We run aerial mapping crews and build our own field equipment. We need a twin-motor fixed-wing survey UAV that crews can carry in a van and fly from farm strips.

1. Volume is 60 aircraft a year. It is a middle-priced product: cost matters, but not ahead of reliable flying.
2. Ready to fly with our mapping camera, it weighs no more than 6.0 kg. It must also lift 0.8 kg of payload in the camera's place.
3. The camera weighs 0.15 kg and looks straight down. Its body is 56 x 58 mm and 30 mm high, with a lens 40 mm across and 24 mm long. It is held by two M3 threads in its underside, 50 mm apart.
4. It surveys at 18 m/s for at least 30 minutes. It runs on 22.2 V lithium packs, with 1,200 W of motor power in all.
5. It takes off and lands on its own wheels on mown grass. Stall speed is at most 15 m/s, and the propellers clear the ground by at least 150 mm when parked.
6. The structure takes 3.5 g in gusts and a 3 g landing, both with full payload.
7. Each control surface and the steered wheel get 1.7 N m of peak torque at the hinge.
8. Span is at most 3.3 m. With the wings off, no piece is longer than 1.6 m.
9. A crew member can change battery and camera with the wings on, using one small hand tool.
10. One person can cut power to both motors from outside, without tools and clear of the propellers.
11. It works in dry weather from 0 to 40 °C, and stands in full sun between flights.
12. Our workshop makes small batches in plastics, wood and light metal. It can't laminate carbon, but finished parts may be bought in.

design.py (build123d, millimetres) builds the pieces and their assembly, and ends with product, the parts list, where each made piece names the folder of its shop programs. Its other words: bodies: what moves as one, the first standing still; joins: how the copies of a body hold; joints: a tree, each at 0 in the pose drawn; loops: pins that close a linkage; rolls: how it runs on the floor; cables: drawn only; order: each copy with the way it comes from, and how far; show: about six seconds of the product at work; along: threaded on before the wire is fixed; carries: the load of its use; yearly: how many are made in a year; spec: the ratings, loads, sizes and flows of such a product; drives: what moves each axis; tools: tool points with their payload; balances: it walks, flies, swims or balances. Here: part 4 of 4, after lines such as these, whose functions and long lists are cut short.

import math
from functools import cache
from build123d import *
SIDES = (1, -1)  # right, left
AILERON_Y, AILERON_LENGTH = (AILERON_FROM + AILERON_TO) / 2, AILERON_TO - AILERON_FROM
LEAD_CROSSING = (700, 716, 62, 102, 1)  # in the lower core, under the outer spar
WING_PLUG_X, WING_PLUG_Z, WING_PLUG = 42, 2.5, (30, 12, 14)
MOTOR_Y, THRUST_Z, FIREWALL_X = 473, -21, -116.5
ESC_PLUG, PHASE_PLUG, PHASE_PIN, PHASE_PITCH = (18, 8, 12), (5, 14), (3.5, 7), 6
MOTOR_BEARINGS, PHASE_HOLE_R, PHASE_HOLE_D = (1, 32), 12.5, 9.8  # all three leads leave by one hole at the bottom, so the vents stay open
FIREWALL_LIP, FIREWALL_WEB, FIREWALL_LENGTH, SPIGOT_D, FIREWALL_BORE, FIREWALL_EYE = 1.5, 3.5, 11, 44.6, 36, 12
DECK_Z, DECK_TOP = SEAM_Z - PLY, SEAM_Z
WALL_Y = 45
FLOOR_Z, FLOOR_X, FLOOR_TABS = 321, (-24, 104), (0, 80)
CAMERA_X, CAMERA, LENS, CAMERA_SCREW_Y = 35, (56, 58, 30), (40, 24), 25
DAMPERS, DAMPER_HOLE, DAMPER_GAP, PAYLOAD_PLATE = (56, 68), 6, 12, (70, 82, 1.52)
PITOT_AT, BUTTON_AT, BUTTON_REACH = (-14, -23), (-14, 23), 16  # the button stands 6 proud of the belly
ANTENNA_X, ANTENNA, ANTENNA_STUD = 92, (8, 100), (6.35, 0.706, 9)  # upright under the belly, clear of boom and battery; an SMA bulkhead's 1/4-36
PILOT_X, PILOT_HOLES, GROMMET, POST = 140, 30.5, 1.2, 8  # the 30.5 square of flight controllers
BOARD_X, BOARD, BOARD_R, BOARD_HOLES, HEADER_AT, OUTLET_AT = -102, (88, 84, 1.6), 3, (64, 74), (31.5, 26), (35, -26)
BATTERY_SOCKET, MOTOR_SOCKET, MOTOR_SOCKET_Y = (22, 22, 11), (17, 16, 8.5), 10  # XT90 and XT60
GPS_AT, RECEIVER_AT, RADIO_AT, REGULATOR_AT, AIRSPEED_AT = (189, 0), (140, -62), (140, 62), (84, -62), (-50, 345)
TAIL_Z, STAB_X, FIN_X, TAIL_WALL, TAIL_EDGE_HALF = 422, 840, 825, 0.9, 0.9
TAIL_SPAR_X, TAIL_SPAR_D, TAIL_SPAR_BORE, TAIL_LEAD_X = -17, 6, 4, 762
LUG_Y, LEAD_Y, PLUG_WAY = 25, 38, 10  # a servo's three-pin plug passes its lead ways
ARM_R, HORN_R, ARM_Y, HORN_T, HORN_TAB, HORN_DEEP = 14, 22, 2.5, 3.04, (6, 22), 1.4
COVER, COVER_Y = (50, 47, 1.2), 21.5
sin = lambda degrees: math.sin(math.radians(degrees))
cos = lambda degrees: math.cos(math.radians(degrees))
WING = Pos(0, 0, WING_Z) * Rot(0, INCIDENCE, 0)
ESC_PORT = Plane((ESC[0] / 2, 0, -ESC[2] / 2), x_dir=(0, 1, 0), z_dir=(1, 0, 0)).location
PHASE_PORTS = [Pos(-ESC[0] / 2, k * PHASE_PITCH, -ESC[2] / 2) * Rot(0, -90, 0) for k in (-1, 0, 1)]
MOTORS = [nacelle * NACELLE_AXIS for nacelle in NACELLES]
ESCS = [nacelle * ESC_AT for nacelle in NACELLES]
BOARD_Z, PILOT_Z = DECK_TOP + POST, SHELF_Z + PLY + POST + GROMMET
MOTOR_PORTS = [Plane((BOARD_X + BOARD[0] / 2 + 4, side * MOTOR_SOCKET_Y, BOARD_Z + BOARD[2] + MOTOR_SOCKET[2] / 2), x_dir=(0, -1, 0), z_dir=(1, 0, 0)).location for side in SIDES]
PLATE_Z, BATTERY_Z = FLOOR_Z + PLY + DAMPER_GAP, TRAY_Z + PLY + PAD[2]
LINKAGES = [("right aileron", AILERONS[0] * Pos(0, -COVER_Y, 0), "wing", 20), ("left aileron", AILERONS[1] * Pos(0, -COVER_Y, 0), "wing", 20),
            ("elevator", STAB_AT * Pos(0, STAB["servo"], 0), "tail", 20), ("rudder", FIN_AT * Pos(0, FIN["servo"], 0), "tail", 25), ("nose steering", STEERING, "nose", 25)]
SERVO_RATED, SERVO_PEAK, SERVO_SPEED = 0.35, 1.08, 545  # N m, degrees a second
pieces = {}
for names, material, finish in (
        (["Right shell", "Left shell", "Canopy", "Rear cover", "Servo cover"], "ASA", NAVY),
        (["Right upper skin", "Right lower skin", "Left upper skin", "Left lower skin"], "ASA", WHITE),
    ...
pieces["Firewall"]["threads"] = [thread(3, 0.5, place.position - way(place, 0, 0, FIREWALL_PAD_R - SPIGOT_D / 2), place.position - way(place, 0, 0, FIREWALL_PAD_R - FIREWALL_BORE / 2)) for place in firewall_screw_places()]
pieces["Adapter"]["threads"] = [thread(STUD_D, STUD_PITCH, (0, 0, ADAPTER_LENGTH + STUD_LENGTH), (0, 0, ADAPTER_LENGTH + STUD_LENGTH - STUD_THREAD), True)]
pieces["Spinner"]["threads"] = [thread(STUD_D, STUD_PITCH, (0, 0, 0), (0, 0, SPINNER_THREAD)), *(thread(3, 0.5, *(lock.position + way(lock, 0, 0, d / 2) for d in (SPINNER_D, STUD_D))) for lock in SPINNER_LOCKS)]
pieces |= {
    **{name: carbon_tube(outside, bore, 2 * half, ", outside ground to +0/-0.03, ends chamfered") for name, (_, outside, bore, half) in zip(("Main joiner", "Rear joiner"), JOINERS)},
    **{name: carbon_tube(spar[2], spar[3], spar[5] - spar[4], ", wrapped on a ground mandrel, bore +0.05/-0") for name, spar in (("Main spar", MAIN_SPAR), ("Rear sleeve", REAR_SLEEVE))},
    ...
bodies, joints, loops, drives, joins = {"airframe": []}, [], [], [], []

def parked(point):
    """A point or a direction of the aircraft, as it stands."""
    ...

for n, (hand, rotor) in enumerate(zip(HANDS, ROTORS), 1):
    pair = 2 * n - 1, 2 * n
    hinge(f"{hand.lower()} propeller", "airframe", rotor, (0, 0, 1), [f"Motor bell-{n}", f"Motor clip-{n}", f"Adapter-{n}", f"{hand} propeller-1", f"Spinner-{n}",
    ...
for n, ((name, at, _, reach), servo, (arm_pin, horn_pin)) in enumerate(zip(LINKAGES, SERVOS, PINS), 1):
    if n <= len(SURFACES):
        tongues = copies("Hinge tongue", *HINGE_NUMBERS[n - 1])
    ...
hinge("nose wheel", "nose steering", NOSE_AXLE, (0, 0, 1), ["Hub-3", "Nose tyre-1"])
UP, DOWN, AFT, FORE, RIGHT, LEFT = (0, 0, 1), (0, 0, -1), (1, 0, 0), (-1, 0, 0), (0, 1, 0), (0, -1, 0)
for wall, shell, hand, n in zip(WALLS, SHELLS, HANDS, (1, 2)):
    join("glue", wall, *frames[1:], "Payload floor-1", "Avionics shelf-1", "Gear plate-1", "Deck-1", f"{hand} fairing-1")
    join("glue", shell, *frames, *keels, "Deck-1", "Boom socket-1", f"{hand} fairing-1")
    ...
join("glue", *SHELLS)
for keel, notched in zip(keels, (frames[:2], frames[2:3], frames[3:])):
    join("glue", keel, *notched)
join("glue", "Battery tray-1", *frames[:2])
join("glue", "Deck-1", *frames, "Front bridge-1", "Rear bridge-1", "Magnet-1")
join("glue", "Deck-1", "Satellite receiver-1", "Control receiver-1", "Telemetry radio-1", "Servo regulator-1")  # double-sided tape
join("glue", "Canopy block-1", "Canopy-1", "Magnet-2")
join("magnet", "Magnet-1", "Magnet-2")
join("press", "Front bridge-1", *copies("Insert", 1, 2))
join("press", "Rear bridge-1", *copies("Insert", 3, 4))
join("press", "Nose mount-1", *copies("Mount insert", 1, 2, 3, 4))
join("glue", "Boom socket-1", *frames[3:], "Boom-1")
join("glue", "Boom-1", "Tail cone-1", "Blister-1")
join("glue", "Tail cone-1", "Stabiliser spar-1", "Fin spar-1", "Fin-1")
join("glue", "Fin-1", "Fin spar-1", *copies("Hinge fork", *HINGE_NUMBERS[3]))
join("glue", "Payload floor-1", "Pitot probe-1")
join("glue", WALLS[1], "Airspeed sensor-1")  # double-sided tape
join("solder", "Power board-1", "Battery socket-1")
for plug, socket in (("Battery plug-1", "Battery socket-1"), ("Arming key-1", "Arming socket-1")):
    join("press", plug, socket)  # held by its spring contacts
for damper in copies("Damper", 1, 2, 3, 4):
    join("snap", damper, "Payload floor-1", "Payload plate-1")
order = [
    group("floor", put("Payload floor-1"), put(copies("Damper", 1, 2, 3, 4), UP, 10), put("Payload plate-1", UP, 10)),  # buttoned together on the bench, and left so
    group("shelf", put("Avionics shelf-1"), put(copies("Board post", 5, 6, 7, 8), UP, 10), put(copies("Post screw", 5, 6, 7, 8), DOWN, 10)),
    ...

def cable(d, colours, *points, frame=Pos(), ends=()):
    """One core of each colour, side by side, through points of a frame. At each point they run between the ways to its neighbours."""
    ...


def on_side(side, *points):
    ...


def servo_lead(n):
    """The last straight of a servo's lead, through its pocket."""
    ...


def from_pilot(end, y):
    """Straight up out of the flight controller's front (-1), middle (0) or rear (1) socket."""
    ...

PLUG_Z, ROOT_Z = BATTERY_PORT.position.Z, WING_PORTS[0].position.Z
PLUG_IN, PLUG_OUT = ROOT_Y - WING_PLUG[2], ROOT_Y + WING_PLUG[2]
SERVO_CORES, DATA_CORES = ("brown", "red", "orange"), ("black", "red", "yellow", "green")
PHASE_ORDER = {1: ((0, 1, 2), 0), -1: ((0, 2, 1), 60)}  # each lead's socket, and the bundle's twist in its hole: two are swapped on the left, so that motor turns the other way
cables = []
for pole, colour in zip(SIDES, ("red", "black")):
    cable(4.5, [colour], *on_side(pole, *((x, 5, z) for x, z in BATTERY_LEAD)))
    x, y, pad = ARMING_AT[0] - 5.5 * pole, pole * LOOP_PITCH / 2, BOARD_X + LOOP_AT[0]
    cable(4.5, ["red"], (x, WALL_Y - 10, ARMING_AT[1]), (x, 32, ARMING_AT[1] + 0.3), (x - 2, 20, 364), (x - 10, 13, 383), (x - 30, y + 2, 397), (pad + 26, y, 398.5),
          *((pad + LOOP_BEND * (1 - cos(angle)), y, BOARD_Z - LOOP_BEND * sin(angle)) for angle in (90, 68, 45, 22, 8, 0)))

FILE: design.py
for n, (side, motor, esc, port) in enumerate(zip(SIDES, MOTORS, ESCS, MOTOR_PORTS), 1):
    to_esc = lambda y, z: [(esc * ESC_PORT * Pos(side * y, z, ESC_PLUG[2] + reach)).position for reach in (3, 0)]
    for step, colour in ((3 * side, "black"), (-3 * side, "red")):  # power: board to wing socket, down through the deck's ledge, and wing plug to speed controller
        x, y, z = WING_PLUG_X + step, MOTOR_SOCKET_Y - step, port.position.Z
        cable(3.6, [colour], *on_side(side, (port.position.X + MOTOR_SOCKET[0], y, z), (-30, y, z), (step - 8, y + 14, z + 1), (step + 12, 48, 418), (x - 16, 62, 402), (x - 4, 75, ROOT_Z + 5),
                                     *((x, y, ROOT_Z + 2) for y in (92, PLUG_IN))))
        cable(3.6, [colour], *on_side(side, *((x, y, 4) for y in (PLUG_OUT, 300, MOTOR_Y - 40)), (x + 1, MOTOR_Y - 13, 4),
                                     *((x, MOTOR_Y + step, z) for x, z in ((30, 3), (18, 1), (5, -7), (-7, -19)))), frame=WING, ends=to_esc(1.5 * step, 0))
    # Signals: flight controller to wing socket, through the side wall's window, and wing plug to speed controller and aileron servo
    cable(1.2, [*SERVO_CORES, "white", "black"], *from_pilot(-1, 7 * side),
          *on_side(side, (119, 13, 371), (100, 24, 366), (84, 40, 357), (70, 54, 358), (50, 70, 372), *((WING_PLUG_X, y, ROOT_Z - 3) for y in (88, PLUG_IN))))
    cable(1, ["white", "black"], *on_side(side, *((WING_PLUG_X, y, 0) for y in (PLUG_OUT, 300, MOTOR_Y - 40)), (WING_PLUG_X + 1, MOTOR_Y - 13, -1),
                                         *((x, MOTOR_Y, z) for x, z in ((30, -1), (19, -2.5), (7, -10), (-6, -21)))), frame=WING, ends=to_esc(0, 0))
    bay, crossing = AILERON_Y + side * (LEAD_Y - COVER_Y), sum(LEAD_CROSSING[:2]) / 2
    cable(1.2, SERVO_CORES, *on_side(side, (54, PLUG_OUT, 2), (54, 300, 2), (54, 490, 2), (55, 680, 0), (63, crossing - 3, -4), (72, crossing, -5.3), (82, crossing, -5.5), (91, crossing, -5.2), (102, (crossing + bay) / 2, -3), (112, bay, -4)),
          frame=WING, ends=servo_lead(n))
    mouths, twist = PHASE_ORDER[side]
    for mouth, angle, colour in zip(mouths, (60, 180, 300), ("yellow", "blue", "red")):
        in_hole = [(PHASE_HOLE_R + 2.1 * cos(angle + turn), 2.1 * sin(angle + turn), z) for z, turn in ((10, 0), (0, 0.8 * twist), (-FIREWALL_WEB, twist))]
        cable(3.6, [colour], *in_hole, frame=motor, ends=[(esc * PHASE_PORTS[mouth] * Pos(0, 0, PHASE_PLUG[1] + reach)).position for reach in (1.5, 0)])
# Servo regulator: from the board's fused outlet, and on to the servo rail
cable(2, ["black", "red"], *((BOARD_X + OUTLET_AT[0], OUTLET_AT[1], z) for z in (BOARD_Z + BOARD[2], 431)), (-54, -31, 443), (-10, -46, 439), (44, -58, 434),
      (REGULATOR_AT[0] - 21, REGULATOR_AT[1], 429), *((REGULATOR_AT[0] - 17, REGULATOR_AT[1], z) for z in (421, 416)))
cable(3, ["red", "black"], *((REGULATOR_AT[0] + 17, REGULATOR_AT[1], z) for z in (416, 421)), (103, -57, 431), (108, -45, 435), (116, -30, 424), (130, -13, 396), (139, -2, 373), *from_pilot(0, 0)[::-1])
# Telemetry radio, control receiver and satellite receiver
for side, (x, y), top in ((1, (RADIO_AT[0] - 17, RADIO_AT[1]), 10), (-1, (RECEIVER_AT[0] - 15, -RECEIVER_AT[1]), 9)):
    cable(0.9, DATA_CORES, *from_pilot(1, 7.5 * side), *on_side(side, (146, 11, 385), (132, 34, 420), (x + 1, y - 9, 429), (x, y, DECK_TOP + top + 2), (x, y, DECK_TOP + top - 4)))
cable(0.9, DATA_CORES, *from_pilot(1, 0), (150, 0, 384), (152, 0, 416), (168, 0, 428), (GPS_AT[0] - 10, 0, DECK_TOP + 12), (GPS_AT[0] - 10, 0, DECK_TOP + 6))
# The board's two low rails and the current and voltage readings, from its header
cable(1.4, ["red", "black", "orange", "black", "blue", "green"], *from_pilot(-1, 0), (126, 2, 386), (120, 10, 406), (100, 28, 416), (66, 42, 422), (4, 42, 434), (-50, 30, 442),
      *((BOARD_X + HEADER_AT[0], HEADER_AT[1], z) for z in (432, BOARD_Z + BOARD[2])))
# Camera, safety button, airspeed sensor and its two hoses
cable(0.9, DATA_CORES, *from_pilot(-1, 3.6), (118, 4, 371.5), (90, 3, 371), (64, 0, 376), (CAMERA_X + 20, 0, 368.5), (CAMERA_X + 20, 0, PLATE_Z + PAYLOAD_PLATE[2] + CAMERA[2] - 4))
cable(0.9, ["red", "black"], (PILOT_X - 19, 6, PILOT_Z + 7), (113, 9, 356), (96, 26, 351), (70, 37, 349), (4, 37, 349), (-11, 27, 347), (*BUTTON_AT, FLOOR_Z + 20), (*BUTTON_AT, FLOOR_Z + 16))
cable(0.9, DATA_CORES, (PILOT_X - 19, -6, PILOT_Z + 7), (113, -9, 356), (96, -26, 351), (70, -37, 350), (4, -37, 352), (-26, -28, 354), (-40, -27, 347),
      *((AIRSPEED_AT[0] + 6, -y, AIRSPEED_AT[1]) for y in (34, WALL_Y - 6)))
cable(2.4, ["white", "white"], (*PITOT_AT, FLOOR_Z + 10), (-15.2, -25, 337), (-20, -31, 343), (-29, -38, 345), (AIRSPEED_AT[0] + 11, -40, 345))
# Nose, elevator and rudder servos
cable(1.2, SERVO_CORES, *from_pilot(-1, -3.6), (117, -5, 371), (88, -20, 369), (62, -36, 367), (14, -36, 366), (1, -24, 365), (-3, -7, 364), ends=servo_lead(5))
for side, n, tail in ((1, 3, ((748, 4, 403), (759, 6, 413), (TAIL_LEAD_X, 16, TAIL_Z - 1), (TAIL_LEAD_X - 1, 30, TAIL_Z), (755, 56, TAIL_Z - 1), (757, 72, TAIL_Z - 3))),
                      (-1, 4, ((748, -2, 404), (761, -1, 418), (TAIL_LEAD_X, 0, 440), (756, 0, 453), (745, 0, 468), (742, 0, 490), (744, 1, 503)))):
    cable(1.2, SERVO_CORES, *from_pilot(1, 4 * side), *on_side(side, (163, 4, 371), (182, 4, 380), (208, 4, 398), (240, 4, 401), (720, 4, 401)), *tail, ends=servo_lead(n))
# Coaxial lead from the radio to its antenna; core and screen are one cable
cable(2, ["brown"], (RADIO_AT[0] + 10, RADIO_AT[1] - 11, DECK_TOP + 5), (149, 44, 412), (142, 35, 400), (122, 24, 384), (102, 12, 366), (ANTENNA_X + 1, 2, 344), (ANTENNA_X, 0, 334), (ANTENNA_X, 0, FLOOR_Z + ANTENNA_STUD[2]))

product = {
    "name": "Twin-motor fixed-wing UAV", "yearly": 60, "pieces": pieces, "bodies": bodies, "joins": joins, "joints": joints, "loops": loops, "drives": drives, "cables": cables, "order": order,
    "balances": True,
    "tools": [{"on": "Payload plate-1", "at": parked((CAMERA_X, 0, PLATE_Z)), "payload_kg": 0.8}],  # the most it takes, in place of the 0.15 kg camera
    "rolls": {"along": parked(FORE), "wheels": [["right wheel", "Main tyre-1"], ["left wheel", "Main tyre-2"], ["nose wheel", "Nose tyre-1"]]},
    "show": [
        {"move": {"right aileron": 20, "left aileron": -20, "elevator": -20, "rudder": 25, "nose steering": -25}, "seconds": 1},
        {"move": {"right aileron": -20, "left aileron": 20, "elevator": 20, "rudder": -25, "nose steering": 25}, "seconds": 1.2},
        {"move": {"right aileron": 0, "left aileron": 0, "elevator": 0, "rudder": 0, "nose steering": 0, "right propeller": 540, "left propeller": -540}, "seconds": 1},
        {"move": {"right propeller": 3600, "left propeller": -3600, "roll": 900, "right aileron": 10, "left aileron": 10, "elevator": -15}, "seconds": 3, "steady": True}],
    "carries": [{"on": ["Battery-1"], "newtons": 32}, {"on": ["Payload plate-1"], "newtons": 28}],  # battery and payload at 3.5 g
    "spec": {"grams": 6000,
             "volts": 22.2, "watts": 1200, "loads": [{"joint": name, "newton_metres": round(SERVO_PEAK * HORN_R / ARM_R, 1)} for name, *_ in LINKAGES]},
}
